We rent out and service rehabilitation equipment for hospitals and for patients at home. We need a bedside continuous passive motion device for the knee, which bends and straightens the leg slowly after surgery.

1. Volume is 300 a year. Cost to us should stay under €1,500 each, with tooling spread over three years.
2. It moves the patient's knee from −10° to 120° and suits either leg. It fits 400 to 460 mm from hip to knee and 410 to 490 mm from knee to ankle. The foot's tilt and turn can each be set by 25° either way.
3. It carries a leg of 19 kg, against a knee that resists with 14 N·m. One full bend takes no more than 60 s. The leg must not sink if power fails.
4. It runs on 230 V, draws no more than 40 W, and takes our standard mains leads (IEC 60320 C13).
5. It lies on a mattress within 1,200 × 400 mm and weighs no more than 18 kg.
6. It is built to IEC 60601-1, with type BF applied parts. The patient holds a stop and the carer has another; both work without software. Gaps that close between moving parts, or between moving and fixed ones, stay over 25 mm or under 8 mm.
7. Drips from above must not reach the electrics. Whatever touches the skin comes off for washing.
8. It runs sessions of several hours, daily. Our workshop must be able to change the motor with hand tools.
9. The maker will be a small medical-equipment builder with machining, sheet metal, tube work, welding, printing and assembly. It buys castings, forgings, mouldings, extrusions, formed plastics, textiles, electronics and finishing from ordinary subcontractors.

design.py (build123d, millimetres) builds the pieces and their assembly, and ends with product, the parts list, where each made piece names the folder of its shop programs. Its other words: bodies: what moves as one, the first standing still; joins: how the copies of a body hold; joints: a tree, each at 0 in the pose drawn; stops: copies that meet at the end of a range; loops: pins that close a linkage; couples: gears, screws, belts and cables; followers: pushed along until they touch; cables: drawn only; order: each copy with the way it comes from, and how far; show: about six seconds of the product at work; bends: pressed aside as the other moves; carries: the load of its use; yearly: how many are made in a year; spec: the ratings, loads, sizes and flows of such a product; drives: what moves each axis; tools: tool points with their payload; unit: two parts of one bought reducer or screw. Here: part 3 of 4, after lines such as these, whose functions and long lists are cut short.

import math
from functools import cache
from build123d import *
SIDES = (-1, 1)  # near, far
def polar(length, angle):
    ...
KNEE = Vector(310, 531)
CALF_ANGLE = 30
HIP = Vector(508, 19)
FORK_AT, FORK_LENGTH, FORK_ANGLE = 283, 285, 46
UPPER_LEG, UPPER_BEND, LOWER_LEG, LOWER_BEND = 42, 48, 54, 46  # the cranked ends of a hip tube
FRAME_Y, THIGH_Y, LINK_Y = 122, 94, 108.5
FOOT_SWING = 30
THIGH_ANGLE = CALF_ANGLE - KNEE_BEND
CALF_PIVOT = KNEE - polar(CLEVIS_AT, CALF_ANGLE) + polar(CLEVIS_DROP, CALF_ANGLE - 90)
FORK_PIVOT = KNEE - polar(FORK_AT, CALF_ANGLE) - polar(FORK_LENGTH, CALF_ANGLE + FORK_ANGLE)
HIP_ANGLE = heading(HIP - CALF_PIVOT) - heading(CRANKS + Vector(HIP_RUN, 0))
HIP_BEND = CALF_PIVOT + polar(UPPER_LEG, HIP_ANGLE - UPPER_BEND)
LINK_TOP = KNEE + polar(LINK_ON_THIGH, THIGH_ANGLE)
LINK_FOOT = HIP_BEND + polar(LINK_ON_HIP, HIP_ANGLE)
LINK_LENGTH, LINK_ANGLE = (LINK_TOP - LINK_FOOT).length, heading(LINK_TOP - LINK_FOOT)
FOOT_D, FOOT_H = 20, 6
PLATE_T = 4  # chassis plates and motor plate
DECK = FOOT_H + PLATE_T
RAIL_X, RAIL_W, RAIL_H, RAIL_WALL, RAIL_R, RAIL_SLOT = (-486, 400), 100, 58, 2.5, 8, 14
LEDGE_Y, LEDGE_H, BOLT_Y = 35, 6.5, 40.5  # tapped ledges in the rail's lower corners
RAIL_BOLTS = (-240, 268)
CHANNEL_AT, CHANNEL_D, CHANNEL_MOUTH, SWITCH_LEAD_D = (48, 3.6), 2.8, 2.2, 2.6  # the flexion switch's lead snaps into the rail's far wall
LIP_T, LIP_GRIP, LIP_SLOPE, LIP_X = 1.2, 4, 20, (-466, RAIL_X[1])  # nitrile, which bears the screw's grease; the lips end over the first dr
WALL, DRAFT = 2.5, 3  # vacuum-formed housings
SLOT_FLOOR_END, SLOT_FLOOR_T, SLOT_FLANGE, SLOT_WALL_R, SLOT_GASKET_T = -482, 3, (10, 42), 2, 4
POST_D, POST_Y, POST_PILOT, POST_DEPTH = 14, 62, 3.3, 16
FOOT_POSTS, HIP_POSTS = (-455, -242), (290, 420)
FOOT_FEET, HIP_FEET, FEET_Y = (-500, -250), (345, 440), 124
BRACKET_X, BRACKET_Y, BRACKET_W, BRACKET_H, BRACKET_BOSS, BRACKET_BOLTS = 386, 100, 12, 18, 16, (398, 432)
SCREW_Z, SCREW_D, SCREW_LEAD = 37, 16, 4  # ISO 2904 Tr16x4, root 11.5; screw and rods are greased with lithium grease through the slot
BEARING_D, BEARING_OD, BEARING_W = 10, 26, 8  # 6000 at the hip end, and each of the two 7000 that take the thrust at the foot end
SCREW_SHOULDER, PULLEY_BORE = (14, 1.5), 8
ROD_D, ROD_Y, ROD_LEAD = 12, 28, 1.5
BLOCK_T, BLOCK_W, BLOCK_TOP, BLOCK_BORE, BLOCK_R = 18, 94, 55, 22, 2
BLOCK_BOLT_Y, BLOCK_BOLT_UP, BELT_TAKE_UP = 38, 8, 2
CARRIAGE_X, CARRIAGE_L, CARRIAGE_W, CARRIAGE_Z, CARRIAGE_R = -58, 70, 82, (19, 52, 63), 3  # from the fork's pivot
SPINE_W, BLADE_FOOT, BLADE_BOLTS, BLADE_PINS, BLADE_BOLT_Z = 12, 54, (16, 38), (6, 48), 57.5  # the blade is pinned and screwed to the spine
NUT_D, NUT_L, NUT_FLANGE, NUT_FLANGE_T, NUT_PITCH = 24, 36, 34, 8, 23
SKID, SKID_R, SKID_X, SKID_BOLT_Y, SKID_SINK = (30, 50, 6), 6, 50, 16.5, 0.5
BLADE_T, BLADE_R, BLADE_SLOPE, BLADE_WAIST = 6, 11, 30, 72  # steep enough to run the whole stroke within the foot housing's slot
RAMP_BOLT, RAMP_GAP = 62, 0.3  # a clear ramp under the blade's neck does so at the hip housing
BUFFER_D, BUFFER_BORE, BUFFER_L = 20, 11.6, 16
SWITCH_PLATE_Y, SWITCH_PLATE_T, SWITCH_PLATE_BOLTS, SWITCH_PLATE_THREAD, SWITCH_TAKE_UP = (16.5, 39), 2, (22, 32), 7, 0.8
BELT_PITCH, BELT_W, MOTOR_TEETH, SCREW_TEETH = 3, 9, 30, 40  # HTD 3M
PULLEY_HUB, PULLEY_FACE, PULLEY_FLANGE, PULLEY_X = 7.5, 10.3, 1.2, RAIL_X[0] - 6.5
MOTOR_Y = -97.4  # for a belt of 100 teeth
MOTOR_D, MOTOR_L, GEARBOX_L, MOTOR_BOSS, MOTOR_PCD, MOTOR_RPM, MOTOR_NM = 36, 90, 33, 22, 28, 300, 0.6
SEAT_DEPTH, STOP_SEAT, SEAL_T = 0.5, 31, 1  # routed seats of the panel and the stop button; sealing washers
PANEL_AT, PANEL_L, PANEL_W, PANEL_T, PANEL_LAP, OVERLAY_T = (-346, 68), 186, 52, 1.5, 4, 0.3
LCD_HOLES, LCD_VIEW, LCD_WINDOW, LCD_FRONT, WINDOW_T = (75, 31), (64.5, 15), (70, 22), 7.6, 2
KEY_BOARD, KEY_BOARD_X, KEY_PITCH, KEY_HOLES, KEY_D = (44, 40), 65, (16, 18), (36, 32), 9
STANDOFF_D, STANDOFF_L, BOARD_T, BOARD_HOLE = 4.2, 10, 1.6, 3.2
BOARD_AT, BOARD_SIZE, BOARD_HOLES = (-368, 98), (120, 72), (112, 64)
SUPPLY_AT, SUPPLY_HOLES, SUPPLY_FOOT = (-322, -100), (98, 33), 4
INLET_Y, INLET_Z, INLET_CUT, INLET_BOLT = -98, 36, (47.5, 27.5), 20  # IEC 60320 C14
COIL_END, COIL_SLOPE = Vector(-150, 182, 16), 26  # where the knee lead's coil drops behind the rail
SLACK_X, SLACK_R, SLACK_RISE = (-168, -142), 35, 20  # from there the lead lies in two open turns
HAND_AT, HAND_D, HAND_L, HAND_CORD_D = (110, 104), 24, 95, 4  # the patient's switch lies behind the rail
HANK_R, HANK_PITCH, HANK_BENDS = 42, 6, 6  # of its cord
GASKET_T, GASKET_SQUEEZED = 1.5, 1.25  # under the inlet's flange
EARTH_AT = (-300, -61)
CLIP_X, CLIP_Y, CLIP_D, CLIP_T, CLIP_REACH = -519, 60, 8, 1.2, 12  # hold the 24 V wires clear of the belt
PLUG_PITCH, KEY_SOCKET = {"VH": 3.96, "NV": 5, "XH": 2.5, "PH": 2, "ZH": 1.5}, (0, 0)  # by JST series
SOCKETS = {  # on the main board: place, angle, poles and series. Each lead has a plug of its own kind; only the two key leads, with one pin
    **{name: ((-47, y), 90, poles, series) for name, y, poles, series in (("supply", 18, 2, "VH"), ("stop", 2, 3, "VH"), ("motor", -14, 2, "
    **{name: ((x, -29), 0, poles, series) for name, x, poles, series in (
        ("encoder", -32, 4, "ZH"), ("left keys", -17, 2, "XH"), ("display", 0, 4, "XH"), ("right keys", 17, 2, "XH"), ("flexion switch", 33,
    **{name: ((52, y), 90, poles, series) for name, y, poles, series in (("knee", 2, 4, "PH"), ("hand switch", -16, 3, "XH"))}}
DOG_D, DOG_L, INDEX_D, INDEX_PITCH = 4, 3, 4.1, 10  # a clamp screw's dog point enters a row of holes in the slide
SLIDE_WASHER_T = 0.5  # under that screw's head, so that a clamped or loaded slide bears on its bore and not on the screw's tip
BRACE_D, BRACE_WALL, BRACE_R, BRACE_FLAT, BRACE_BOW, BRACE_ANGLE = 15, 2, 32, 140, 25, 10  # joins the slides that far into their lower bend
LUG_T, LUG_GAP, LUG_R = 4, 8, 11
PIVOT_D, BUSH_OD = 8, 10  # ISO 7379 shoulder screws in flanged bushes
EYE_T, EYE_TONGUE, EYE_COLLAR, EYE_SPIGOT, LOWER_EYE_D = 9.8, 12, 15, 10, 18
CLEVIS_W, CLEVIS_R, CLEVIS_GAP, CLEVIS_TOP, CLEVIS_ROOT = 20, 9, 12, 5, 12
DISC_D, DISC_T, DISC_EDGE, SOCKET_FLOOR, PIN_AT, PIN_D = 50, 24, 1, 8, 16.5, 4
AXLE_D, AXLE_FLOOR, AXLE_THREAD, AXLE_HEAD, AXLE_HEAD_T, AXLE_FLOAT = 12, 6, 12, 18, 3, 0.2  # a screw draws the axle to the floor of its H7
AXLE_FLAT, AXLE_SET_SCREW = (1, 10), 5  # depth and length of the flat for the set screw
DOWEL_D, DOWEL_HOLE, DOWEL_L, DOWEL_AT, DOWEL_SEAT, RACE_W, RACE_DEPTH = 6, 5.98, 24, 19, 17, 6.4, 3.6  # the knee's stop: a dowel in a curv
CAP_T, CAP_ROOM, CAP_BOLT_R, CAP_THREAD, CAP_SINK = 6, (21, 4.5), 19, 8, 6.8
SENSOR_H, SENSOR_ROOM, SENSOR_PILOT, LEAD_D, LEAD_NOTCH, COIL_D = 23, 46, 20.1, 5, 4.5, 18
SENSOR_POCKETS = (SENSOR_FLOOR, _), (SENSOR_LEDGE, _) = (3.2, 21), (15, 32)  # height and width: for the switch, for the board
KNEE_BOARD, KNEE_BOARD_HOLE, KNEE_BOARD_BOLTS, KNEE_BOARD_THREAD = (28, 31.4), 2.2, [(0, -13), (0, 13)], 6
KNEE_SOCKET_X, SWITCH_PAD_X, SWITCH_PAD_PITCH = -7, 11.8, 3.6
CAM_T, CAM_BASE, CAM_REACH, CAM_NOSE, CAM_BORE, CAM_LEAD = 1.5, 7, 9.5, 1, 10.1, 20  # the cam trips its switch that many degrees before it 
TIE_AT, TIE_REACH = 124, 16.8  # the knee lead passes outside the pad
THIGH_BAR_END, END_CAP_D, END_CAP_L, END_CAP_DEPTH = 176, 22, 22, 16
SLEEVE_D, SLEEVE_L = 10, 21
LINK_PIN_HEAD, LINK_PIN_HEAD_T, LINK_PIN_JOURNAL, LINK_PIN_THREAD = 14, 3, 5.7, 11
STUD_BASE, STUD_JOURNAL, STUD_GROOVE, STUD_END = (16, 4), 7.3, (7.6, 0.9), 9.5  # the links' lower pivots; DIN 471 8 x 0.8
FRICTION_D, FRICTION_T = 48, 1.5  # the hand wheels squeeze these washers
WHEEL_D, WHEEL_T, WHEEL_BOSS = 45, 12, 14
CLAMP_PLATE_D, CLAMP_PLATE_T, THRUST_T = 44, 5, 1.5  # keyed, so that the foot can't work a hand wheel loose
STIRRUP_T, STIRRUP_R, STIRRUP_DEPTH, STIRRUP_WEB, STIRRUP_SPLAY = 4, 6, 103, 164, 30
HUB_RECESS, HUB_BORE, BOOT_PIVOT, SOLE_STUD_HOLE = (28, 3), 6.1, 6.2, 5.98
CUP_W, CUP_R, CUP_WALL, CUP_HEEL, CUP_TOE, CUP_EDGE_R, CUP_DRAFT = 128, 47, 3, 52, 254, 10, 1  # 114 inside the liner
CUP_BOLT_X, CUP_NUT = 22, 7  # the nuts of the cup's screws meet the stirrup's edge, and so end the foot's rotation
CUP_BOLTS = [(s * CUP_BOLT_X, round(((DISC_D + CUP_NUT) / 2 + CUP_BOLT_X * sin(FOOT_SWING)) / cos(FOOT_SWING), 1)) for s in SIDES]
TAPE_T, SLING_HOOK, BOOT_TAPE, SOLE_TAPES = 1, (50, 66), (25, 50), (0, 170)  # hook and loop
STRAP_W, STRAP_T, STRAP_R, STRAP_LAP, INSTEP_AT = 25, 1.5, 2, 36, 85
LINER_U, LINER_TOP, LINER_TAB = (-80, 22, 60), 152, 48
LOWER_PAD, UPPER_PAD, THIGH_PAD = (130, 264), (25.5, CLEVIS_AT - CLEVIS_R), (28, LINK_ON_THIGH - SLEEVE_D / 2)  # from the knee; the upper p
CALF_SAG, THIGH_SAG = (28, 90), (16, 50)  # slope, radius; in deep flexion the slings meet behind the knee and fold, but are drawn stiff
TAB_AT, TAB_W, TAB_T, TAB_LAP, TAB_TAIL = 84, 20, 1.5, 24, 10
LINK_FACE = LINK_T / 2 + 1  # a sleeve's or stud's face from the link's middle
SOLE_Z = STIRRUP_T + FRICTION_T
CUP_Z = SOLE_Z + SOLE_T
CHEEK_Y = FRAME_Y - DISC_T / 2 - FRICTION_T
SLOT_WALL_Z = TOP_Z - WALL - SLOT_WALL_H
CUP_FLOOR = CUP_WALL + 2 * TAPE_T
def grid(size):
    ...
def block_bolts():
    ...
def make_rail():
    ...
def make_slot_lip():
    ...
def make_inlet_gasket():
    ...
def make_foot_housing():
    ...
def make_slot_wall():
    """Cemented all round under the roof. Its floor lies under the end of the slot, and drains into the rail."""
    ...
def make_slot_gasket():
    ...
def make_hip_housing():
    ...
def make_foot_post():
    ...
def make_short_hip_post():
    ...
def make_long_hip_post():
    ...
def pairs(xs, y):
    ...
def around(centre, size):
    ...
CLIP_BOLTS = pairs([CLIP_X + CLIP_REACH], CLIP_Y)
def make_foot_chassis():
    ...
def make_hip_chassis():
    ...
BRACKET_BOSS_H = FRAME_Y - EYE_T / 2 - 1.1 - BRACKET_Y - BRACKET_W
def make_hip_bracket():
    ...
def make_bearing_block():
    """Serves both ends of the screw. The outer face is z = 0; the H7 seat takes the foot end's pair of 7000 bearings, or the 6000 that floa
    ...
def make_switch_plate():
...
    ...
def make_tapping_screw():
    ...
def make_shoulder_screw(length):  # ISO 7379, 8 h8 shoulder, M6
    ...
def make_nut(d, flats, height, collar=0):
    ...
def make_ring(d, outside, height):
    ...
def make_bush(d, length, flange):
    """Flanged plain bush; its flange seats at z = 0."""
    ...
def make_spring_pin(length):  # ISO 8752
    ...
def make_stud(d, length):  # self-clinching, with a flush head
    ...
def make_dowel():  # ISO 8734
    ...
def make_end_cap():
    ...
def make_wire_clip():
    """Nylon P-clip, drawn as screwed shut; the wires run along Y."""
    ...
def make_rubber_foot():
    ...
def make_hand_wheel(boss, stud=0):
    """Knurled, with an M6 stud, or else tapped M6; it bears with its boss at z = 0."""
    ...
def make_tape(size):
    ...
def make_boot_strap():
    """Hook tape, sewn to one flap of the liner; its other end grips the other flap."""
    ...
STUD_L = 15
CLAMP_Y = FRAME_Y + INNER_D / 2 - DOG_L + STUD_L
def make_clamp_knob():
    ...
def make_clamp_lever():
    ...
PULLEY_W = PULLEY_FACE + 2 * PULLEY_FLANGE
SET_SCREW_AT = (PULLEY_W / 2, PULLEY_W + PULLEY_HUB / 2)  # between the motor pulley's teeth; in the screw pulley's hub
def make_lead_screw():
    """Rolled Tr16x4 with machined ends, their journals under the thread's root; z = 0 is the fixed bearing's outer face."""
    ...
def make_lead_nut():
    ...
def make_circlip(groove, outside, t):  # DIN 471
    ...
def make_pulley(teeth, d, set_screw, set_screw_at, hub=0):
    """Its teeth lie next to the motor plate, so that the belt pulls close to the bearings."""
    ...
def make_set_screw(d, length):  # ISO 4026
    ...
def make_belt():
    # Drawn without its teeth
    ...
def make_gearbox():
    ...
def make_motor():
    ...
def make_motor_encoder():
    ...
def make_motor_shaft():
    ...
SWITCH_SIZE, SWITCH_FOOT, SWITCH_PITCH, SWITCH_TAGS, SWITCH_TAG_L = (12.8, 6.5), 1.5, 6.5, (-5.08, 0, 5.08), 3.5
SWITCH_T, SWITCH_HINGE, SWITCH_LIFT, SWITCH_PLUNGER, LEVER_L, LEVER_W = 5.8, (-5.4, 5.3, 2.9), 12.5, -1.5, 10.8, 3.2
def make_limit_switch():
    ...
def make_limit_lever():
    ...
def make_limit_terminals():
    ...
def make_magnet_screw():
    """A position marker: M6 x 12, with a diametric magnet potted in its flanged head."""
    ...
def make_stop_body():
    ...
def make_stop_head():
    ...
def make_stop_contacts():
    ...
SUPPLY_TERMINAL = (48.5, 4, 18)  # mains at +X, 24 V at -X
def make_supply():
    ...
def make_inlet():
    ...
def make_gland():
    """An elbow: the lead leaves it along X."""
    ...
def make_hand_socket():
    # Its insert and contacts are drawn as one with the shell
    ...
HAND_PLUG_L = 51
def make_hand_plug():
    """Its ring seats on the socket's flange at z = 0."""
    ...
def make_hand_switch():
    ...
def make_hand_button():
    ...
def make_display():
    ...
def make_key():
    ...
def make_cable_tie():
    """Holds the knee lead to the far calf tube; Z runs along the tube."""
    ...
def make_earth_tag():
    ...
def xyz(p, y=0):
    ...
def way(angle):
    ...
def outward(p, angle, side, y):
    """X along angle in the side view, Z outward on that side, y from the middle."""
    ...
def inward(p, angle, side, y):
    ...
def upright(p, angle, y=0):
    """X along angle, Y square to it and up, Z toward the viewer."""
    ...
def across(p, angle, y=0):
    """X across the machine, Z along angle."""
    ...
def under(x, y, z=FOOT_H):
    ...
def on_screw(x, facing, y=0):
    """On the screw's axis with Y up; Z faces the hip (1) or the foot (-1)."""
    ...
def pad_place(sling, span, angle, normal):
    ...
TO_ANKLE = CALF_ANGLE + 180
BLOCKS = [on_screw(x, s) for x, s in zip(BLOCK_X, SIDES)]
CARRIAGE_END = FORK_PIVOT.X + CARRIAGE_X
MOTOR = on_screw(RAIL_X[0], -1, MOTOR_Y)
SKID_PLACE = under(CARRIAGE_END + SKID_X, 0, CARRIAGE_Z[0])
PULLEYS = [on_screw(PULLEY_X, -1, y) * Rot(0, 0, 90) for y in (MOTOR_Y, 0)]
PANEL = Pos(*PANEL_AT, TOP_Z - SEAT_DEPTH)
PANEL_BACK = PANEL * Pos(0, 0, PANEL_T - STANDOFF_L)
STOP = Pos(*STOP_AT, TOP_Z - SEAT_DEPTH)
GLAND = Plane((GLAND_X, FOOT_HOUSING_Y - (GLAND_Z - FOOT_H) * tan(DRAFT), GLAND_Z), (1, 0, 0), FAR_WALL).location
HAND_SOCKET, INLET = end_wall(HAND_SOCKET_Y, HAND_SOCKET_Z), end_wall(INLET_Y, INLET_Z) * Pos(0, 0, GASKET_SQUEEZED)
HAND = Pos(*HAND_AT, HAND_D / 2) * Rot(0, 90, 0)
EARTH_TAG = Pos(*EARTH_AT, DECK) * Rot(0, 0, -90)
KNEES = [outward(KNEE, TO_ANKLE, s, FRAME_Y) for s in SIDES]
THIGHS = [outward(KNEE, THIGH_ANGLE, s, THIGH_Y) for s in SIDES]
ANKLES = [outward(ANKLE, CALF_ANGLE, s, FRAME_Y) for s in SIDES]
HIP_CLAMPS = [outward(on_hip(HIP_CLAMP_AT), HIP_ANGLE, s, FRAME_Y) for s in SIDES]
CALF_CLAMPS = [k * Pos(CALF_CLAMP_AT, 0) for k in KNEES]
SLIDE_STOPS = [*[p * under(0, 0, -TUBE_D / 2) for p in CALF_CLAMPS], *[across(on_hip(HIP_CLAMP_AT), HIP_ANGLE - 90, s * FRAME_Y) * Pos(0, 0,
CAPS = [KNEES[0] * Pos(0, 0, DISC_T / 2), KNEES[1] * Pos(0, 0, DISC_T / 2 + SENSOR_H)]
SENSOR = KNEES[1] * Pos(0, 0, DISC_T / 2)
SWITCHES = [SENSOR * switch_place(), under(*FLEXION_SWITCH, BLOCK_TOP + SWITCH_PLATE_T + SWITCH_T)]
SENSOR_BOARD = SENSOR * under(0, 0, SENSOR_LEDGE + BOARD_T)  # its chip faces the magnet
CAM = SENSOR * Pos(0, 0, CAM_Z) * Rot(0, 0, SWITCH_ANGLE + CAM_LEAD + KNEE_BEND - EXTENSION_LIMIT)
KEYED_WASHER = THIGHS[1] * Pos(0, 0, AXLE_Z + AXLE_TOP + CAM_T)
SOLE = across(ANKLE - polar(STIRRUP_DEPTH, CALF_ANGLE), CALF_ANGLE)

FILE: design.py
LINER = SOLE * Pos(0, -LINER_BACK, CUP_Z + CUP_WALL) * Rot(90 + CUP_DRAFT, 180, 0) * Pos(0, STIRRUP_DEPTH - CUP_Z - CUP_WALL, LINER_BACK + 2 * TAPE_T)
TAPES = [*[SOLE * Pos(0, y, CUP_Z + CUP_WALL) for y in SOLE_TAPES], LINER * Pos(0, 0, -LINER_BACK - 2 * TAPE_T)]
STRAPS = [LINER * Pos(0, LINER_U[2] - STRAP_W / 2, LINER_TAB + STRAP_R + STRAP_T) * Rot(180, 0, 0), LINER * Pos(0, LINER_U[1] + 6 + STRAP_R + STRAP_T, INSTEP_AT) * Rot(90, 0, 0)]
SLINGS = (CALF_SLING, CALF_SLING, THIGH_SLING)
PADS = [*[pad_place(CALF_SLING, span, TO_ANKLE, CALF_ANGLE + 90) for span in (LOWER_PAD, UPPER_PAD)], pad_place(THIGH_SLING, THIGH_PAD, THIGH_ANGLE, THIGH_ANGLE + 90)]
FORK_WAY = CALF_ANGLE + FORK_ANGLE
BOARD_Z = FOOT_H + STANDOFF_L

if __name__ == "__main__":
    lip, foot_post, short_post, long_post, bracket = make_slot_lip(), make_foot_post(), make_short_hip_post(), make_long_hip_post(), make_hip_bracket()
    block, rod, buffer, key_board, key = make_bearing_block(), make_guide_rod(), make_buffer(), make_key_board(), make_key()
    calf_tube, calf_slide, boss, lug, clevis = make_calf_tube(), make_calf_slide(), make_clamp_boss(), make_fork_lug(), make_clevis()
    upper_eye, lower_eye, hip_slide, sleeve, link, link_pin = make_upper_eye(), make_lower_eye(), make_hip_slide(), make_link_sleeve(), make_link(), make_link_pin()
    calf_disc, thigh_disc, cap, thigh_bar, end_cap = make_calf_disc(), make_thigh_disc(), make_knee_cap(), make_thigh_bar(), make_end_cap()
    hub, friction, knob, lever, clamp_plate = make_ankle_hub(), make_friction_washer(), make_clamp_knob(), make_clamp_lever(), make_clamp_plate()
    foot, tapping, switch, switch_lever = make_rubber_foot(), make_tapping_screw(), make_limit_switch(), make_limit_lever()
    inner_ring, outer_ring = make_ring(BEARING_D, 15.1, BEARING_W), make_ring(15.3, BEARING_OD, BEARING_W)
    washer, lock_nut, knee_pin, ankle_pin = make_ring(6.4, 12, 1.6), make_nut(6, 10, 5.2, 7), make_spring_pin(DISC_T), make_spring_pin(35)
    standoff, lcd_standoff = make_ring(3, STANDOFF_D, STANDOFF_L), make_ring(2.5, STANDOFF_D, STANDOFF_L)
    m3_washer, m4_washer, m5_washer, m4_nut = make_ring(3.2, 7, 0.5), make_ring(4.3, 9, 0.8), make_ring(5.3, 10, 1), make_nut(4, CUP_NUT, 3.2)
    clip, dowel, link_stud, slide_stop, tape, strap = make_wire_clip(), make_dowel(), make_link_stud(), make_slide_stop(), make_tape(BOOT_TAPE), make_boot_strap()
    feet = pairs(FOOT_FEET + HIP_FEET, FEET_Y)
    thrust_pair, floating = [BLOCKS[0] * Pos(0, 0, -n * BEARING_W) for n in (1, 2)], BLOCKS[1] * Pos(0, 0, 1 - BEARING_W)
    pivots = [outward(FORK_PIVOT, 0, -1, -LUG_T - LUG_GAP / 2), *[outward(CALF_PIVOT, 0, s, FRAME_Y - CLEVIS_W / 2) for s in SIDES]]
    link_tops, link_feet = [outward(LINK_TOP, 0, s, LINK_Y - LINK_FACE) for s in SIDES], [inward(LINK_FOOT, HIP_ANGLE, s, LINK_Y + LINK_FACE) for s in SIDES]
    assembly = Compound(children=[
        Pos(0, 0, DECK) * make_rail(),  # Rail-1
        *[Pos(sum(LIP_X) / 2, s * RAIL_SLOT / 2, DECK + RAIL_H - RAIL_WALL / 2) * Rot(0, 0, 90 - 90 * s) * lip for s in SIDES],  # Slot lip
        Pos(0, 0, FOOT_H) * make_foot_chassis(),  # Foot chassis-1
        Pos(0, 0, FOOT_H) * make_hip_chassis(),  # Hip chassis-1
        Location() * make_foot_housing(),  # Foot housing-1
        Location() * make_hip_housing(),  # Hip housing-1
        Pos(0, 0, SLOT_WALL_Z) * make_slot_wall(),  # Slot wall-1
        Pos(0, 0, SLOT_WALL_Z - SLOT_GASKET_T) * make_slot_gasket(),  # Slot gasket-1
        *[Pos(x, y, DECK) * foot_post for x, y in pairs(FOOT_POSTS, POST_Y)],  # Foot post
        *[Pos(x, y, DECK) * short_post for x, y in pairs(HIP_POSTS[:1], POST_Y)],  # Short hip post
        *[Pos(x, y, DECK) * long_post for x, y in pairs(HIP_POSTS[1:], POST_Y)],  # Long hip post
        *[under(x, y) * tapping for x, y in pairs(FOOT_POSTS + HIP_POSTS, POST_Y)],  # Housing screw
        *[Pos(x, y, FOOT_H) * foot for x, y in feet],  # Rubber foot
        *[under(x, y, FOOT_H - 3) * make_button_screw(4, 8) for x, y in feet],  # Foot screw
        *[under(x, y) * make_button_screw(5, 10) for x, y in pairs(RAIL_BOLTS, BOLT_Y)],  # Rail screw
        *[outward(HIP, 0, s, BRACKET_Y) * bracket for s in SIDES],  # Hip bracket
        *[under(x, y) * make_button_screw(6, 20) for x, y in pairs(block_bolts(), BOLT_Y) + pairs(BRACKET_BOLTS, BRACKET_Y + BRACKET_W / 2)],  # Chassis screw

        *[b * block for b in BLOCKS],  # Bearing block
        *[b * outer_ring for b in thrust_pair],  # Thrust outer ring
        *[b * inner_ring for b in thrust_pair],  # Thrust inner ring
        floating * outer_ring,  # Bearing outer ring-1
        floating * inner_ring,  # Bearing inner ring-1
        *[on_screw(RAIL_X[0], 1, s * ROD_Y) * rod for s in SIDES],  # Guide rod
        *[b * Pos(s * ROD_Y, 0, -BLOCK_T - BUFFER_L) * buffer for b in BLOCKS for s in SIDES],  # Buffer
        BLOCKS[0] * make_motor_plate(),  # Motor plate-1
        *[BLOCKS[0] * Pos(s * ROD_Y, 0, PLATE_T) * washer for s in SIDES],  # Rod washer
        *[BLOCKS[0] * Pos(s * ROD_Y, 0, PLATE_T + 1.6) * make_cap_screw(6, 16) for s in SIDES],  # Rod screw
        *[BLOCKS[0] * Pos(s * BLOCK_BOLT_Y, BLOCK_BOLT_UP, PLATE_T) * m5_washer for s in SIDES],  # Plate washer
        *[BLOCKS[0] * Pos(s * BLOCK_BOLT_Y, BLOCK_BOLT_UP, PLATE_T + 1) * make_cap_screw(5, 16) for s in SIDES],  # Plate screw
        on_screw(RAIL_X[0], 1) * Rot(0, 0, 90) * make_lead_screw(),  # Lead screw-1
        BLOCKS[0] * make_nut(BEARING_D, 16, 5),  # Bearing nut-1
        BLOCKS[1] * Pos(0, 0, 1) * make_circlip(9.6, 13.4, 1),  # Circlip-1
        PULLEYS[0] * make_pulley(MOTOR_TEETH, PULLEY_BORE, 4, SET_SCREW_AT[0]),  # Motor pulley-1
        PULLEYS[1] * make_pulley(SCREW_TEETH, PULLEY_BORE, 5, SET_SCREW_AT[1], hub=28),  # Screw pulley-1
        PULLEYS[0] * Pos(9, 0, SET_SCREW_AT[0]) * Rot(0, 90, 0) * make_set_screw(4, 6),  # Motor set screw-1
        PULLEYS[1] * Pos(11, 0, SET_SCREW_AT[1]) * Rot(0, 90, 0) * make_set_screw(5, 8),  # Screw set screw-1
        on_screw(PULLEY_X - PULLEY_W / 2, -1) * make_belt(),  # Belt-1
        MOTOR * make_gearbox(),  # Gearbox-1
        MOTOR * make_motor(),  # Motor-1
        MOTOR * under(0, 0, -MOTOR_L) * make_motor_encoder(),  # Motor encoder-1
        MOTOR * Rot(0, 0, 90) * make_motor_shaft(),  # Motor shaft-1
        *[BLOCKS[0] * Pos(x, y, PLATE_T) * make_button_screw(3, 10) for x, y in motor_bolts()],  # Motor screw
        Pos(0, 0, BLOCK_TOP) * make_switch_plate(),  # Switch plate-1
        *[Pos(block_bolts()[1], y, BLOCK_TOP + SWITCH_PLATE_T) * m3_washer for y in SWITCH_PLATE_BOLTS],  # Switch plate washer
        *[Pos(block_bolts()[1], y, BLOCK_TOP + SWITCH_PLATE_T + 0.5) * make_button_screw(3, 8) for y in SWITCH_PLATE_BOLTS],  # Switch plate screw

        Pos(CARRIAGE_END, 0, SCREW_Z) * make_carriage(),  # Carriage-1
        *[on_screw(CARRIAGE_END + (e > 0) * CARRIAGE_L, e, s * ROD_Y) * make_bush(ROD_D, 15, 20) for e in SIDES for s in SIDES],  # Carriage bush
        on_screw(CARRIAGE_END, 1) * make_lead_nut(),  # Lead nut-1
        *[on_screw(CARRIAGE_END - NUT_FLANGE_T, -1) * Pos(x, y) * make_cap_screw(4, 16) for x, y in grid((NUT_PITCH, NUT_PITCH))],  # Nut screw
        SKID_PLACE * make_skid(),  # Skid-1
        *[SKID_PLACE * Pos(0, s * SKID_BOLT_Y, SKID[2] - SKID_SINK) * make_countersunk_screw(4, 12) for s in SIDES],  # Skid screw
        upright(FORK_PIVOT, 0, BLADE_T / 2) * make_blade(),  # Blade-1
        *[outward(Vector(CARRIAGE_END + x, BLADE_BOLT_Z), 0, -1, BLADE_T / 2) * make_cap_screw(5, 16) for x in BLADE_BOLTS],  # Blade screw
        *[outward(Vector(CARRIAGE_END + x, BLADE_BOLT_Z), 0, -1, BLADE_T / 2) * make_spring_pin(BLADE_T + SPINE_W) for x in BLADE_PINS],  # Blade pin
        upright(FORK_PIVOT, 0, -BLADE_T / 2) * make_bush(PIVOT_D, 7.5, 15),  # Blade bush-1
        upright(FORK_PIVOT, 0, BLADE_T / 2) * make_finger_ramp(),  # Finger ramp-1
        outward(Vector(CARRIAGE_END + RAMP_BOLT, BLADE_BOLT_Z), 0, -1, BLADE_T / 2) * m4_washer,  # Ramp washer-1
        outward(Vector(CARRIAGE_END + RAMP_BOLT, BLADE_BOLT_Z), 0, -1, BLADE_T / 2 + 0.8) * make_cap_screw(4, 16),  # Ramp screw-1

        Pos(*SUPPLY_AT, DECK) * make_supply(),  # Power supply-1
        *[Pos(x, y, FOOT_H) * standoff for x, y in around(BOARD_AT, BOARD_HOLES)],  # Standoff
        *[PANEL_BACK * Pos(x, y) * standoff for x, y in key_board_holes()],  # Standoff
        Pos(*BOARD_AT, BOARD_Z) * make_main_board(),  # Main board-1
        *[Pos(x, y, DECK + SUPPLY_FOOT) * make_button_screw(3, 8) for x, y in around(SUPPLY_AT, SUPPLY_HOLES)],  # Supply screw
        *[Pos(x, y, BOARD_Z + BOARD_T) * make_button_screw(3, 8) for x, y in around(BOARD_AT, BOARD_HOLES)],  # Board screw
        *[PANEL_BACK * under(x, y, -BOARD_T) * make_button_screw(3, 8) for x, y in key_board_holes()],  # Board screw
        Pos(*EARTH_AT, FOOT_H) * make_stud(4, 16),  # Earth stud-1
        EARTH_TAG * make_earth_tag(),  # Earth tag-1
        EARTH_TAG * Pos(0, 0, 0.8) * m4_nut,  # Earth nut-1
        EARTH_TAG * Pos(0, 0, 4) * make_nut(4, 7, 3.2, 5),  # Earth lock nut-1
        *[Pos(x - CLIP_REACH, y, DECK) * clip for x, y in CLIP_BOLTS],  # Wire clip
        *[Pos(x, y, DECK + 2 * CLIP_T) * m4_washer for x, y in CLIP_BOLTS],  # Clip washer
        *[Pos(x, y, DECK + 2 * CLIP_T + 0.8) * make_button_screw(4, 8) for x, y in CLIP_BOLTS],  # Clip screw
        INLET * Pos(0, 0, -GASKET_SQUEEZED) * make_inlet_gasket(),  # Inlet gasket-1
        INLET * make_inlet(),  # Mains inlet-1
        *[INLET * Pos(0, s * INLET_BOLT, 2.96) * make_countersunk_screw(3, 12) for s in SIDES],  # Inlet screw
        *[INLET * under(0, s * INLET_BOLT, -GASKET_SQUEEZED - WALL) * m3_washer for s in SIDES],  # Inlet washer
        *[INLET * under(0, s * INLET_BOLT, -GASKET_SQUEEZED - WALL - 0.5) * make_nut(3, 5.5, 2.4, 4) for s in SIDES],  # Inlet nut
        GLAND * Pos(0, 0, SEAL_T) * make_gland(),  # Cable gland-1
        GLAND * make_ring(12, 17, SEAL_T + 0.15),  # Gland seal-1
        GLAND * Pos(0, 0, -WALL - 4) * make_nut(12, 17, 4),  # Gland nut-1
        HAND_SOCKET * Pos(0, 0, SEAL_T) * make_hand_socket(),  # Hand socket-1
        HAND_SOCKET * make_ring(16, 20, SEAL_T + 0.15),  # Hand socket seal-1
        HAND_SOCKET * Pos(0, 0, -WALL - 3) * make_nut(16, 19, 3),  # Hand socket nut-1
        HAND_SOCKET * Pos(0, 0, SEAL_T + 4) * make_hand_plug(),  # Hand plug-1
        HAND * make_hand_switch(),  # Hand switch-1
        HAND * make_hand_button(),  # Hand button-1
        STOP * make_stop_body(),  # Stop collar-1
        STOP * make_stop_head(),  # Stop button-1
        STOP * Pos(0, 0, SEAT_DEPTH - WALL - 6) * make_ring(22, 29, 6),  # Stop nut-1
        STOP * Rot(0, 0, 90) * make_stop_contacts(),  # Stop contacts-1
        PANEL * make_panel_plate(),  # Panel plate-1
        PANEL * Pos(0, 0, PANEL_T) * make_overlay(),  # Overlay-1
        *[PANEL_BACK * Pos(x, y) * lcd_standoff for x, y in grid(LCD_HOLES)],  # Display standoff
        PANEL_BACK * make_display(),  # Display-1
        PANEL * Pos(0, 0, PANEL_T - WINDOW_T) * make_display_window(),  # Display window-1
        *[PANEL_BACK * under(x, y, -BOARD_T) * make_button_screw(2.5, 6) for x, y in grid(LCD_HOLES)],  # Display screw
        *[PANEL_BACK * Pos(s * KEY_BOARD_X, 0, -BOARD_T) * key_board for s in SIDES],  # Key board
        *[PANEL_BACK * Pos(x, y) * key for x, y in key_places()],  # Key

        across(FORK_PIVOT, FORK_WAY + 90) * Rot(0, 0, -90) * make_fork(),  # Fork-1
        *[outward(FORK_PIVOT, FORK_WAY, s, LUG_GAP / 2) * lug for s in SIDES],  # Fork lug
        *[k * calf_tube for k in KNEES],  # Calf tube
        *[upright(CALF_PIVOT, CALF_ANGLE, s * FRAME_Y) * clevis for s in SIDES],  # Clevis
        *[p * boss for p in CALF_CLAMPS + HIP_CLAMPS],  # Clamp boss
        *[p * Pos(0, 0, CLAMP_Y - FRAME_Y) * lever for p in CALF_CLAMPS],  # Clamp lever
        *[p * m3_washer for p in SLIDE_STOPS],  # Slide stop washer
        *[p * Pos(0, 0, SLIDE_WASHER_T) * slide_stop for p in SLIDE_STOPS],  # Slide stop
        pivots[0] * make_shoulder_screw(2 * LUG_T + LUG_GAP),  # Fork pin-1
        *[p * make_shoulder_screw(CLEVIS_W) for p in pivots[1:]],  # Clevis pin
        *[p * Rot(180, 0, 0) * washer for p in pivots],  # Pivot washer
        *[p * Rot(180, 0, 0) * Pos(0, 0, 1.6) * lock_nut for p in pivots],  # Pivot nut
        *[k * calf_disc for k in KNEES],  # Calf disc
        *[k * Rot(a, 0, 0) * Pos(0, 0, DISC_T / 2) * make_bush(AXLE_D, 10, 20) for k in KNEES for a in (0, 180)],  # Knee bush
        *[p * Pos(PIN_AT, 0, DISC_T / 2) * knee_pin for p in KNEES + THIGHS],  # Knee pin
        *[c * cap for c in CAPS],  # Knee cap
        *[CAPS[0] * Pos(0, s * CAP_BOLT_R, CAP_T) * make_countersunk_screw(3, 12) for s in SIDES],  # Cap screw
        *[CAPS[1] * Pos(0, s * CAP_BOLT_R, CAP_T) * make_countersunk_screw(3, 35) for s in SIDES],  # Sensor screw
        SENSOR * make_sensor_housing(),  # Sensor housing-1
        *[p * switch for p in SWITCHES],  # Limit switch
        *[p * switch_lever for p in SWITCHES],  # Limit lever
        *[p * make_limit_terminals() for p in SWITCHES],  # Limit terminals
        *[p * under(s * SWITCH_PITCH / 2, 0, 0) * make_cap_screw(1.6, 8) for p in SWITCHES for s in SIDES],  # Switch screw
        CAM * make_limit_cam(),  # Limit cam-1
        KEYED_WASHER * make_keyed_washer(),  # Keyed washer-1
        KEYED_WASHER * Pos(0, 0, CAM_T) * make_magnet_screw(),  # Magnet screw-1
        SENSOR_BOARD * make_knee_board(),  # Knee board-1
        *[SENSOR * Pos(x, y, SENSOR_LEDGE + BOARD_T) * make_cap_screw(2, 6) for x, y in KNEE_BOARD_BOLTS],  # Knee board screw
        KNEES[1] * Pos(TIE_AT, 0) * Rot(0, -90, 0) * make_cable_tie(),  # Cable tie-1
        PADS[0] * make_lower_calf_pad(),  # Lower calf pad-1
        PADS[1] * make_upper_calf_pad(),  # Upper calf pad-1
        *[p * Rot(0, 0, a) * sling[2] * make_tape(SLING_HOOK) for p, sling in zip(PADS, SLINGS) for a in (180, 0)],  # Sling hook

        *[t * thigh_disc for t in THIGHS],  # Thigh disc
        THIGHS[0] * Pos(0, 0, AXLE_Z) * make_knee_axle(),  # Knee axle-1
        THIGHS[1] * Pos(0, 0, AXLE_Z) * make_sensor_axle(),  # Sensor axle-1
        *[t * under(0, 0, -DISC_T / 2) * make_countersunk_screw(6, 16) for t in THIGHS],  # Axle screw
        *[t * Rot(0, -90, 0) * Pos(0, 0, AXLE_D / 2 - AXLE_FLAT[0] + 16) * make_set_screw(AXLE_SET_SCREW, 16) for t in THIGHS],  # Axle set screw
        *[t * Pos(p.X, p.Y, DISC_T / 2 - DOWEL_SEAT) * dowel for t, p in zip(THIGHS, DOWEL_SEATS[::-1])],  # Knee stop
        *[t * thigh_bar for t in THIGHS],  # Thigh bar

        *[t * Pos(THIGH_BAR_END - END_CAP_DEPTH, 0) * Rot(0, 90, 0) * end_cap for t in THIGHS],  # End cap
        PADS[2] * make_thigh_pad(),  # Thigh pad-1
        across(KNEE + polar(TAB_AT, THIGH_ANGLE), THIGH_ANGLE + 90, -THIGH_Y) * Rot(0, 0, 180) * Rot(0, -THIGH_SAG[0], 0) * Pos(-TAB_LAP, 0, WRAP_R) * make_pad_tab(),  # Pad tab-1
        *[p * Pos(0, 0, -SLEEVE_L) * sleeve for p in link_tops],  # Link sleeve
        *[p * link_pin for p in link_tops],  # Link pin
        *[p * link_stud for p in link_feet],  # Link stud
        *[p * Pos(0, 0, STUD_JOURNAL - 1.7) * make_ring(8.4, 16, 1.6) for p in link_feet],  # Link washer
        *[p * Pos(0, 0, STUD_JOURNAL + 0.05) * make_circlip(STUD_GROOVE[0], 10.6, 0.8) for p in link_feet],  # Link clip
        *[p * Pos(0, 0, 1) * Rot(180, 0, 0) * make_bush(PIVOT_D, 5.5, 15) for p in link_tops + link_feet],  # Link bush
        *[upright(LINK_FOOT, LINK_ANGLE, s * LINK_Y) * link for s in SIDES],  # Link

        upright(HIP_BEND, HIP_ANGLE, -FRAME_Y) * make_near_hip_tube(),  # Near hip tube-1
        upright(HIP_BEND, HIP_ANGLE, FRAME_Y) * make_far_hip_tube(),  # Far hip tube-1
        *[across(CALF_PIVOT, HIP_ANGLE - UPPER_BEND, s * FRAME_Y) * upper_eye for s in SIDES],  # Upper eye
        *[p * Pos(0, 0, CLAMP_Y - FRAME_Y) * knob for p in HIP_CLAMPS],  # Clamp knob
        *[upright(HIP_BEND, HIP_ANGLE, s * FRAME_Y) * hip_slide for s in SIDES],  # Hip slide
        upright(HIP_BEND, HIP_ANGLE) * Plane(BRACE_AT, (0, 0, 1), polar(1, 90 - BRACE_ANGLE)).location * make_brace(),  # Brace-1
        *[across(HIP, HIP_ANGLE - LOWER_BEND + 180, s * FRAME_Y) * lower_eye for s in SIDES],  # Lower eye
        *[outward(p, 0, s, FRAME_Y) * Rot(a, 0, 0) * Pos(0, 0, EYE_T / 2) * make_bush(PIVOT_D, 5.5, 15) for p in (CALF_PIVOT, HIP) for s in SIDES for a in (0, 180)],  # Eye bush
        *[outward(HIP, 0, s, BRACKET_Y + BRACKET_W + BRACKET_BOSS_H) * make_shoulder_screw(12) for s in SIDES],  # Hip pin

        *[a * calf_slide for a in ANKLES],  # Calf slide
        *[a * hub for a in ANKLES],  # Ankle hub
        *[a * Pos(PIN_AT, 0, DISC_T / 2) * ankle_pin for a in ANKLES],  # Ankle pin
        *[a * Pos(0, 0, y - FRAME_Y) * friction for y in (CHEEK_Y, CHEEK_Y - STIRRUP_T - FRICTION_T) for a in ANKLES],  # Friction washer
        SOLE * Pos(0, 0, STIRRUP_T) * Rot(0, 0, 90) * friction,  # Friction washer-5
        *[a * under(0, 0, CHEEK_Y - STIRRUP_T - FRICTION_T - FRAME_Y) * clamp_plate for a in ANKLES],  # Clamp plate
        *[a * Pos(0, 0, DISC_T / 2 - HUB_RECESS[1]) * make_hand_wheel(HUB_RECESS[1] + 1.5, 35) for a in ANKLES],  # Ankle wheel
        SOLE * make_stirrup(),  # Stirrup-1
        SOLE * under(0, 0, CUP_Z) * make_stud(6, 20),  # Sole stud-1
        SOLE * Pos(0, 0, -THRUST_T) * make_thrust_plate(),  # Thrust plate-1
        SOLE * under(0, 0, -THRUST_T) * make_hand_wheel(1),  # Sole wheel-1
        SOLE * Pos(0, 0, SOLE_Z) * make_footplate(),  # Footplate-1
        SOLE * Pos(0, 0, CUP_Z) * make_toe_wedge(),  # Toe wedge-1
        SOLE * Pos(0, 0, CUP_Z) * make_heel_cup(),  # Heel cup-1
        *[SOLE * Pos(x, y, CUP_Z + CUP_FLOOR) * make_countersunk_screw(4, 20) for x, y in CUP_BOLTS],  # Cup screw
        *[SOLE * under(x, y, SOLE_Z) * Rot(0, 0, FOOT_SWING) * m4_nut for x, y in CUP_BOLTS],  # Cup nut
        *[p * tape for p in TAPES],  # Hook tape
        *[p * Pos(0, 0, TAPE_T) * tape for p in TAPES],  # Loop tape
        SOLE * Pos(0, 0, CUP_Z + CUP_FLOOR) * make_sole_pad(),  # Sole pad-1
        LINER * make_boot_liner(),  # Boot liner-1
        *[p * strap for p in STRAPS],  # Boot strap
    ])


# ================================================================ product
def made(name, material, finish, **more):
    return {name: {"folder": name.lower().replace(" ", "_"), "material": material, "finish": finish, **more}}


def bought(name, what, finish=None, material=None, grams=None, **more):
    given = {"finish": finish, "material": material, "grams": grams}
    return {name: {"bought": what, **{k: v for k, v in given.items() if v}, **more}}


def thread(male, d, pitch, start, end):
    return {"male": male, "d": d, "pitch": pitch, "from": list(start), "to": list(end)}


def copies(name, *numbers):
    return [f"{name}-{n}" for n in numbers]


def every(name, count):
    return copies(name, *range(1, count + 1))


def put(names, direction=None, travel=40, **more):
    names = [names] if isinstance(names, str) else names
    return {"put": names, **({"from": list(direction), "travel": travel} if direction is not None else {}), **more}


STEEL, ALLOY, SHEET = "stainless steel 304", "aluminium 6061-T6", "aluminium 5052-H32"
POLISHED, BLACK = "polished stainless steel", "black fabric"
GEAR_MOTOR = "planetary gear motor 36 mm, 24 V, 1.7 A, 300 rpm at 0.6 N m, with Hall encoder, output shaft in two ball bearings for a side load of 120 N"
LEAD_SCREW = "lead screw Tr16x4, right-hand, rolled, ends machined, with bronze flange nut"
THRUST_BEARING = "angular-contact ball bearing 7000, 10 x 26 x 8, 30 degrees, one of a matched pair for back-to-back mounting, greased, rated at least 4 kN dynamic and 1.6 kN static"
STOP_BUTTON = "emergency stop button 22 mm, conical 40 mm head, twist release, 1 NC, 10 A"
LIMIT_SWITCH = "ultra-subminiature microswitch with lever, 13 x 6, gold contacts, 30 V 0.1 A, solder"
HAND_SWITCH = "patient hand switch, push on, push off, 1 NC, 30 V 0.5 A, IP65, on a 2.5 m cord"
HAND_SOCKET_UNIT = "M12 panel socket, A-coded, 4 poles, solder cups, M16 x 1.5 with nut, IP67, 4 A"
HOOK_AND_LOOP = "hook-and-loop tape 25 x 50, self-adhesive hook and sew-on loop"
SHOULDER_THREAD = [thread(True, 6, 1, (0, 0, -2.6), (0, 0, -11))]
CLAMP_THREAD = [thread(True, 6, 1, (0, 0, 0), (0, 0, DOG_L + 0.6 - STUD_L))]

PIECES = {k: v for entry in [
    made("Rail", "aluminium 6063-T6", "anodised aluminium"), made("Slot lip", "rubber NBR", "grey rubber"),
    made("Foot chassis", SHEET, "aluminium"), made("Hip chassis", SHEET, "aluminium"),
    made("Foot housing", "ABS V0", "white plastic"), made("Hip housing", "ABS V0", "white plastic"),
    *[made(n, "ABS", "white plastic") for n in ("Slot wall", "Foot post", "Short hip post", "Long hip post")],
    made("Hip bracket", ALLOY, "anodised aluminium"), made("Bearing block", ALLOY, "aluminium"), made("Motor plate", SHEET, "aluminium"),
    made("Guide rod", "hardened shaft steel", "ground steel"), made("Buffer", "rubber NBR", "black rubber"),
    made("Carriage", ALLOY, "aluminium"), made("Skid", "acetal (POM)", "white plastic"), made("Blade", STEEL, "stainless steel"),
    made("Finger ramp", "PET", "clear"), made("Switch plate", STEEL, "stainless steel"),
    made("Main board", "FR4", "green"), made("Key board", "FR4", "green"), made("Knee board", "FR4", "green"),
    made("Panel plate", SHEET, "aluminium"), made("Overlay", "PET", "grey plastic"), made("Display window", "acrylic", "clear"),
    *[made(n, STEEL, POLISHED) for n in ("Fork", "Fork lug", "Calf tube", "Clevis", "Clamp boss", "Thigh bar", "Link", "Link stud", "Near hip tube", "Far hip tube", "Brace", "Upper eye", "Hip slide", "Lower eye", "Calf slide", "Stirrup")],
    *[made(n, ALLOY, "anodised aluminium") for n in ("Calf disc", "Thigh disc", "Knee cap", "Sensor housing", "Ankle hub")],
    *[made(n, "stainless steel 303", "stainless steel") for n in ("Knee axle", "Sensor axle")],
    made("Link sleeve", STEEL, POLISHED, threads=[thread(False, 6, 1, (0, 0, SLEEVE_L), (0, 0, 0))]),
    made("Link pin", "stainless steel 303", "stainless steel", threads=[thread(True, 6, 1, (0, 0, -2), (0, 0, -LINK_PIN_THREAD))]),
    *[made(n, STEEL, "stainless steel") for n in ("Limit cam", "Keyed washer", "Thrust plate", "Clamp plate")],
    made("Friction washer", "rubber NBR", "black rubber"), made("Inlet gasket", "rubber NBR", "black rubber"), made("Slot gasket", "foam", "black foam"),
    made("Footplate", SHEET, "black paint"), made("Heel cup", "ABS", "black plastic"), made("Toe wedge", "foam", "black foam"), made("Sole pad", "fabric", "dark grey fabric"),
    *[made(n, "fabric", BLACK) for n in ("Boot liner", "Lower calf pad", "Upper calf pad", "Thigh pad", "Pad tab")],

    bought("Motor", GEAR_MOTOR, "zinc steel", "zinc steel", 215),
    bought("Gearbox", GEAR_MOTOR, "steel", "steel and zinc", 152, threads=[thread(False, 3, 0.5, (x + MOTOR_Y, y, 0), (x + MOTOR_Y, y, -7)) for x, y in motor_bolts()]),
    bought("Motor shaft", GEAR_MOTOR, "steel", "steel C45", 11), bought("Motor encoder", GEAR_MOTOR, "black plastic", "pa6", 6),
    bought("Lead screw", LEAD_SCREW, "steel", "steel C45", 1080, threads=[thread(True, BEARING_D, 1, (0, 0, 0), (0, 0, PULLEY_X - RAIL_X[0]))]),
    bought("Lead nut", LEAD_SCREW, "bronze", "bronze", 140),
    bought("Motor pulley", "hubless timing pulley HTD 3M, 30 teeth, 9 mm belt, bore 8", "aluminium", "aluminium 6061", 19, threads=[thread(False, 4, 0.7, (4, 0, SET_SCREW_AT[0]), (12, 0, SET_SCREW_AT[0]))]),
    bought("Screw pulley", "timing pulley HTD 3M, 40 teeth, 9 mm belt, bore 8", "aluminium", "aluminium 6061", 47, threads=[thread(False, 5, 0.8, (4, 0, SET_SCREW_AT[1]), (14, 0, SET_SCREW_AT[1]))]),
    bought("Belt", "timing belt round-tooth 3 mm, 9 wide, endless, 300 long, 100 teeth", "black rubber", "rubber", 6, flexible=True),
    bought("Bearing outer ring", "BEARING 6000"), bought("Bearing inner ring", "BEARING 6000"), bought("Bearing nut", "ISO4035 M10x1"),
    *[bought(n, THRUST_BEARING, "steel", "hardened steel, 60 HRC", g) for n, g in (("Thrust outer ring", 14), ("Thrust inner ring", 5))],
    bought("Circlip", "shaft circlip DIN 471 10 x 1, groove 9.6 x 1.1", "blackened steel", "spring steel", 0.34, flexible=True),
    bought("Link clip", "shaft circlip DIN 471 8 x 0.8, groove 7.6 x 0.9, stainless", "stainless steel", "stainless spring steel 301", 0.16, flexible=True),
    bought("Limit switch", LIMIT_SWITCH, "black plastic", "pbt", 0.45), bought("Limit lever", LIMIT_SWITCH, "stainless steel", "stainless steel 301", 0.1),
    bought("Limit terminals", LIMIT_SWITCH, "silver-plated", "brass", 0.07),
    bought("Magnet screw", "screw position marker M6 x 12, with diametric magnet 6 x 2.5", "stainless steel", STEEL, 5.5, threads=[thread(True, 6, 1, (0, 0, 0), (0, 0, -12))]),
    bought("Power supply", "encapsulated medical power supply 24 V 65 W, 2.7 A, IEC 60601-1, 2 x MOPP, class II, for type BF parts, covered screw terminals, 109 x 52 x 33.5", "black plastic", "pbt", 280),
    bought("Mains inlet", "IEC appliance inlet with two-pole switch and two fuses, C14, 10 A, screwed", "black plastic", "pa6", 28),
    bought("Stop collar", STOP_BUTTON, "yellow plastic", "pa6", 14, threads=[thread(True, 22, 1.5, (0, 0, -13), (0, 0, -0.5))]),
    bought("Stop button", STOP_BUTTON, "#a01010 plastic", "pa6", 14), bought("Stop contacts", STOP_BUTTON, "grey plastic", "pa6", 17),
    bought("Stop nut", STOP_BUTTON, "grey plastic", "pa6", 4, threads=[thread(False, 22, 1.5, (0, 0, 0), (0, 0, 6))]),
    bought("Display", "character LCD module 1602, 16 x 2, 80 x 36, 5 V, with I2C adapter", "#202830 glass", "glass", 38),
    bought("Key", "tact switch 12 x 12, through hole, with round cap, 12 V 50 mA", "light grey plastic", "pa6", 1.5),
    bought("Hand switch", HAND_SWITCH, "light grey plastic", "abs", 30), bought("Hand button", HAND_SWITCH, "#a01010 plastic", "abs", 2),
    bought("Hand plug", "M12 plug, A-coded, 4 poles, straight, moulded on its cord, IP67, 4 A", "black plastic", "pa66", 23, threads=[thread(True, 12, 1, (0, 0, 0), (0, 0, -8.5))]),
    bought("Hand socket", HAND_SOCKET_UNIT, "nickel", "brass, nickel plated", 21, threads=[thread(True, 16, 1.5, (0, 0, -15), (0, 0, 0)), thread(False, 12, 1, (0, 0, -5), (0, 0, 4))]),
    bought("Hand socket nut", HAND_SOCKET_UNIT, "nickel", "brass, nickel plated", 2.8, threads=[thread(False, 16, 1.5, (0, 0, 0), (0, 0, 3))]),
    bought("Cable gland", "elbow cable gland M12 x 1.5, for 3 to 6.5 mm, IP68", "black plastic", "pa6", 6, threads=[thread(True, 12, 1.5, (0, 0, 0), (0, 0, -8))]),
    bought("Gland nut", "gland lock nut M12 x 1.5", "black plastic", "pa6", 1, threads=[thread(False, 12, 1.5, (0, 0, 0), (0, 0, 4))]),
    bought("Gland seal", "flat sealing washer for a gland, 12 x 17", "black rubber", "rubber NBR", 0.2), bought("Hand socket seal", "flat sealing washer 16 x 20", "black rubber", "rubber NBR", 0.2),
    bought("Cable tie", "cable tie, nylon, 3.6 wide", "black plastic", "pa6", 0.5, flexible=True),
    bought("Wire clip", "nylon P-clip 8 mm, 10 wide, M4, black", "black plastic", "pa6", 0.8),
    bought("Earth stud", "STUD M4x16"), bought("Earth tag", "ring terminal M4", "tinned copper", "copper", 0.8), bought("Earth nut", "ISO4032 M4"), bought("Earth lock nut", "ISO10511 M4"),
    bought("Standoff", "STANDOFF M3x10"), bought("Display standoff", "STANDOFF M2.5x10"), bought("Sole stud", "STUD M6x20"),
    bought("Hook tape", HOOK_AND_LOOP, BLACK, "fabric", 0.6, flexible=True), bought("Loop tape", HOOK_AND_LOOP, BLACK, "fabric", 0.4, flexible=True),
    bought("Sling hook", "sew-on hook tape 50 wide, 66 long", BLACK, "fabric", 1.2, flexible=True), bought("Boot strap", "sew-on hook tape 25 wide, 200 long", BLACK, "fabric", 2, flexible=True),
    bought("Knee stop", "hardened dowel pin 6 m6 x 24, steel, ISO 8734", "ground steel", "hardened steel, 60 HRC", 5.3),
    bought("End cap", "rubber end cap for a 16 mm tube, 22 x 22", "black rubber", "rubber", 5.5),
    bought("Rubber foot", "rubber foot 20 x 6, screw hole M4, 15 kg", "black rubber", "rubber", 2),
    *[bought(n, f"flanged plain bush {size}, plastic", "dark grey plastic", "filled pa6 with solid lubricant", g) for n, size, g in (
        ("Carriage bush", "12 x 14 x 15, flange 20", 1.1), ("Blade bush", "8 x 10 x 7.5, flange 15", 0.5), ("Knee bush", "12 x 14 x 10, flange 20", 0.8),
        ("Link bush", "8 x 10 x 5.5, flange 15", 0.4), ("Eye bush", "8 x 10 x 5.5, flange 15", 0.4))],
    bought("Fork pin", "shoulder screw 8 x 16, M6, ISO 7379, A2", "stainless steel", STEEL, 13.5, threads=SHOULDER_THREAD),
    bought("Clevis pin", "shoulder screw 8 x 20, M6, ISO 7379, A2", "stainless steel", STEEL, 15, threads=SHOULDER_THREAD),
    bought("Hip pin", "shoulder screw 8 x 12, M6, ISO 7379, 12.9", "blackened steel", "alloy steel 12.9", 12, threads=SHOULDER_THREAD),
    *[bought(n, f"slotted spring pin ISO 8752 4 x {length}, heavy duty", "stainless steel", "stainless spring steel 301", 0.06 * length) for n, length in (("Blade pin", 18), ("Knee pin", 24), ("Ankle pin", 35))],
    bought("Clamp knob", "knurled knob 36, M6 x 15 stud with dog point", "black plastic", "pa6, glass-filled", 22, threads=CLAMP_THREAD),
    bought("Clamp lever", "clamping lever M6 x 15 with dog point, lever 45 mm, black", "black paint", "zinc", 33, threads=CLAMP_THREAD),
    bought("Ankle wheel", "knurled hand wheel 45, aluminium, M6 x 35 stainless stud", "anodised aluminium", "aluminium 6061", 59, threads=[thread(True, 6, 1, (0, 0, 0), (0, 0, -35))]),
    bought("Sole wheel", "knurled hand wheel 45, aluminium, tapped M6", "anodised aluminium", "aluminium 6061", 49, threads=[thread(False, 6, 1, (0, 0, 0), (0, 0, WHEEL_T))]),
    *[bought(n, what) for n, what in {
        "Housing screw": "TAPPING 4.2x16", "Foot screw": "ISO7380 M4x8", "Cup screw": "ISO10642 M4x20", "Rail screw": "ISO7380 M5x10", "Chassis screw": "ISO7380 M6x20", "Slide stop": "ISO7045 M3x4",
        "Rod screw": "ISO4762 M6x16", "Plate screw": "ISO4762 M5x16", "Motor screw": "ISO7380 M3x10", "Switch screw": "ISO4762 M1.6x8", "Nut screw": "ISO4762 M4x16", "Blade screw": "ISO4762 M5x16",
        "Motor set screw": "ISO4026 M4x6", "Screw set screw": "ISO4026 M5x8", "Supply screw": "ISO7380 M3x8", "Board screw": "ISO7380 M3x8", "Display screw": "ISO7380 M2.5x6",
        "Cap screw": "ISO10642 M3x12", "Sensor screw": "ISO10642 M3x35", "Pivot washer": "ISO7089 M6", "Pivot nut": "ISO7040 M6",
        "Rod washer": "ISO7089 M6", "Plate washer": "ISO7089 M5", "Skid screw": "ISO10642 M4x12", "Clip screw": "ISO7380 M4x8", "Clip washer": "ISO7089 M4", "Link washer": "ISO7089 M8", "Cup nut": "ISO4032 M4",
        "Inlet screw": "ISO10642 M3x12", "Inlet washer": "ISO7089 M3", "Inlet nut": "ISO10511 M3", "Knee board screw": "ISO4762 M2x6",
        "Axle screw": "ISO10642 M6x16", "Axle set screw": "ISO4026 M5x16", "Ramp screw": "ISO4762 M4x16", "Ramp washer": "ISO7089 M4",
        "Switch plate screw": "ISO7380 M3x8", "Switch plate washer": "ISO7089 M3", "Slide stop washer": "ISO7089 M3"}.items()],
] for k, v in entry.items()}

X, Y, Z = Vector(1, 0, 0), Vector(0, 1, 0), Vector(0, 0, 1)
UP_LEG, TO_TOE, DOWN_HIP = way(CALF_ANGLE), way(CALF_ANGLE + 90), way(HIP_ANGLE)
SCREW_RPM = MOTOR_RPM * MOTOR_TEETH / SCREW_TEETH  # at the rated torque
THRUST = 2 * math.pi * MOTOR_NM * SCREW_TEETH / MOTOR_TEETH * 0.38 * 1000 / SCREW_LEAD  # belt and screw are 38 % efficient
MOTOR_AMPS, IDLE_AMPS = 1.7, 0.25  # at the rated torque and without load
# The highest current limit, by the patient's angle and straight between these points. Flexion lifts the rated leg and the frame, and bends a knee that resists with 14 N m,
# at any thigh length, against the friction of the skid and of the carriage's bushes, which the fork's high pivot tilts on their rods.
# Extension runs with the weight, but for deep flexion with a short thigh, where the frame has passed over its top.
# The controller trims them to each machine's own motor and screw, from the current that it draws with the slings empty and with 10 kg in them.
FLEXION_AMPS, EXTENSION_AMPS = {-10: 2.4, 0: 2.05, 30: 1.55, 60: 0.95, 90: 0.77, 120: 0.68}, {-10: 0.77, 90: 0.77, 120: 0.95}
TRIP_AMPS = max(*FLEXION_AMPS.values(), *EXTENSION_AMPS.values())
PEAK_THRUST = THRUST * (TRIP_AMPS - IDLE_AMPS) / (MOTOR_AMPS - IDLE_AMPS)
LEG_KG = 19


def joint(name, kind, on, moves, at, axis, **more):
    return {"name": name, "type": kind, "on": on, "moves": moves, "at": list(at), "axis": list(axis), **more}


def joined(how, *twos):
    return [[a, b, how] for first, second in twos for a, b in zip(first, second if len(second) > 1 else second * len(first))]


def group(name, steps, direction=None, travel=40):
    return [{"group": name, "steps": steps}, put("@" + name, direction, travel)]


def from_sides(names, travel=40, hand=1):
    """The near copy comes from the near side, the far copy from the far side."""
    return [put(n, Y * s * hand, travel) for n, s in zip(names, SIDES)]


def spot(place, x=0, y=0, z=0):
    return (place * Pos(x, y, z)).position


def lead(d, finish, *points):
    """A cable through points of the base, or (body, point); at each it runs most nearly toward the closer neighbour."""
    held = [p if isinstance(p, tuple) and isinstance(p[0], str) else ("base", p) for p in points]
    at = [Vector(p) for _, p in held]
    steps = [(b - a) / (b - a).length ** 2 for a, b in zip(at, at[1:])]
    ways = [steps[0], *[a + b for a, b in zip(steps, steps[1:])], steps[-1]]
    return {"d": d, "finish": finish, "through": [[body, [round(v, 2) for v in p], [round(v, 3) for v in w.normalized()]] for (body, _), p, w in zip(held, at, ways)]}


def socket_pad(name, pole):
    at, angle, poles, series = SOCKETS[name]
    return Vector(*at) + polar(PLUG_PITCH[series] * (pole - (poles - 1) / 2), angle)


def plug(name, pole):
    return [Vector(*BOARD_AT, BOARD_Z + BOARD_T + rise) + socket_pad(name, pole) for rise in (16, 0)]


def loom(d, colours, starts, run, socket):
    """Wires that leave their terminals, run side by side, and end in one plug on the main board."""
    aside = [Vector(d, d, d) * 0.75 * (k - (len(starts) - 1) / 2) for k in range(len(starts))]
    step = (SOCKETS[socket][2] - 1) // (len(starts) - 1)  # a spare pole lies between the wires
    return [lead(d, colours.split()[k] + " plastic", *start, *[Vector(p) + aside[k] for p in run], *plug(socket, k * step)) for k, start in enumerate(starts)]


def switch_tag(place, pole):
    """A limit switch's common (0) or closed (1) contact."""
    return spot(place, SWITCH_TAGS[2 * pole], 0.8 - SWITCH_FOOT - SWITCH_TAG_L, SWITCH_T / 2)


def extension_wire(pole):
    """From the switch to its pad on the knee board."""
    tag, pad = switch_tag(switch_place(), pole), Vector(SWITCH_PAD_X, (0.5 - pole) * SWITCH_PAD_PITCH, SENSOR_LEDGE)
    return lead(0.8, "white plastic", *[("calf", spot(SENSOR, *p)) for p in (tag + Z * 0.6, tag + Z * 4.5, pad - Z * 1.4, pad)])


def flexion_lead():
    """Two cores, and their sheath: out of the rail's hip end, back along the channel in its far wall, and up to the main board."""
    tags, y, z, end = [switch_tag(SWITCHES[1], pole) for pole in (0, 1)], CHANNEL_AT[0], DECK + CHANNEL_AT[1], RAIL_X[1]
    start = tags[1] + Vector(14, 9, 1.5)
    return [*[lead(0.8, "white plastic", tag, tag + Y * rise, start - X * 5, start) for tag, rise in zip(tags, (5, 3))],
            lead(SWITCH_LEAD_D, "grey plastic", start, (end, start.Y, start.Z), (end + 15, 38, 48), (end + 15, 45, z + 13), *[(x, y, z) for x in (end + 3, end - 3, -256, -262)],
                 (-285, y + 6, z), (-308, 57, 30), (-324, 63, 44), *plug("flexion switch", 0.5))]


def panel_loom(colours, x, y, z, socket):
    """From pads on the panel's back, in a loop over the main board, to its socket."""
    poles, plug_x = SOCKETS[socket][2], BOARD_AT[0] + SOCKETS[socket][0][0]
    pads = [[spot(PANEL_BACK, x + PLUG_PITCH["XH"] * (k - (poles - 1) / 2), y, z - drop) for drop in (0, 6)] for k in range(poles)]
    x += PANEL_AT[0]
    return loom(1.2, colours, pads, [(x, 90, 61), (x, 122, 60), ((x + plug_x) / 2, 132, 52), (plug_x, 122, 44), (plug_x, 82, 43)], socket)


def over_supply(y0, y1):
    """A service loop of a mains wire, over the mains end of the supply."""
    turn = [Vector(-312, y0 + (y1 - y0) * (a - 90) / 180, 61) + way(a) * 11 for a in range(90, 271, 30)]
    return [(-270, y0, 52), (-282, y0, 67), (-298, y0, 72), *turn, (-290, y1, 50), (-278, y1, 45)]


def hand_cord():
    """Lies in a flat hank round its switch, beside the rail. It is 2.5 m long, and reaches round the moving frame to either hand."""
    z, ends, y, points = HAND_CORD_D / 2, [-70, 195], HAND_AT[1] - HANK_R, []
    start = [*[spot(HAND_SOCKET, z=SEAL_T + 4 + HAND_PLUG_L + k) for k in (0, 12)], (-110, y + 4, 8)]
    for k in range(HANK_BENDS):
        s = (-1) ** k
        r = HANK_R - k * HANK_PITCH / 2 if k < HANK_BENDS - 1 else (y - HAND_AT[1]) / 2
        points += [(ends[0] + 8 * s, y, z), (ends[1] - 8 * s, y, z), *[Vector(ends[1], y + s * r, z) + polar(s * r, angle) for angle in range(-90, 91, 45)]]
        y, ends = y + 2 * s * r, ends[::-1]
    return [*start, *points, (ends[0] + 8, y, z), (40, y, z), spot(HAND, z=-15), spot(HAND)]


def behind_belt(dx, dz):
    """Along the chassis and through both clips."""
    x, z = CLIP_X + dx, DECK + CLIP_T + CLIP_D / 2 + dz
    return [(-450, -129 + 2 * dx, z + 3), (-500, -129 + 2 * dx, z + 2), (x, -108, z), *[(x, s * CLIP_Y + end, z) for s in SIDES for end in (-7, 7)]]


def supply_terminal(end, side):
    x, y, z = SUPPLY_TERMINAL
    return [(SUPPLY_AT[0] + end * x, SUPPLY_AT[1] + side * y, DECK + z + rise) for rise in (7, 0)]


def inlet_tab(x, y):
    return [spot(INLET, x, y, z) for z in (-32, -38)]


def on_calf(back, drop, y):
    return "calf", xyz(KNEE - polar(back, CALF_ANGLE) + polar(drop, CALF_ANGLE - 90), y)


def knee_slack(mouth):
    """From the coil down to the bed, twice round, and up to the gland's mouth. The lead is 1,150 long from tie to gland; full flexion takes 760 with the longest thigh, 950 with the shortest."""
    z, r = LEAD_D / 2, SLACK_R - (COIL_END.Y - mouth.Y) / 2
    down = [Vector(SLACK_X[0], COIL_END.Y - SLACK_R, z + rise) + polar(SLACK_R, 90 + 45 * k) for k, rise in enumerate((7, 2, 0.5, 0, 0))]
    up = [Vector(SLACK_X[half % 2], mouth.Y - r, z) + polar(r, 90 + 180 * half + 45 * k) for half in (1, 2, 3) for k in range(5)]
    return down + [p + Z * SLACK_RISE * n / len(up) for n, p in enumerate(up, 1)]


AXLES = ["Knee axle-1", "Sensor axle-1"]
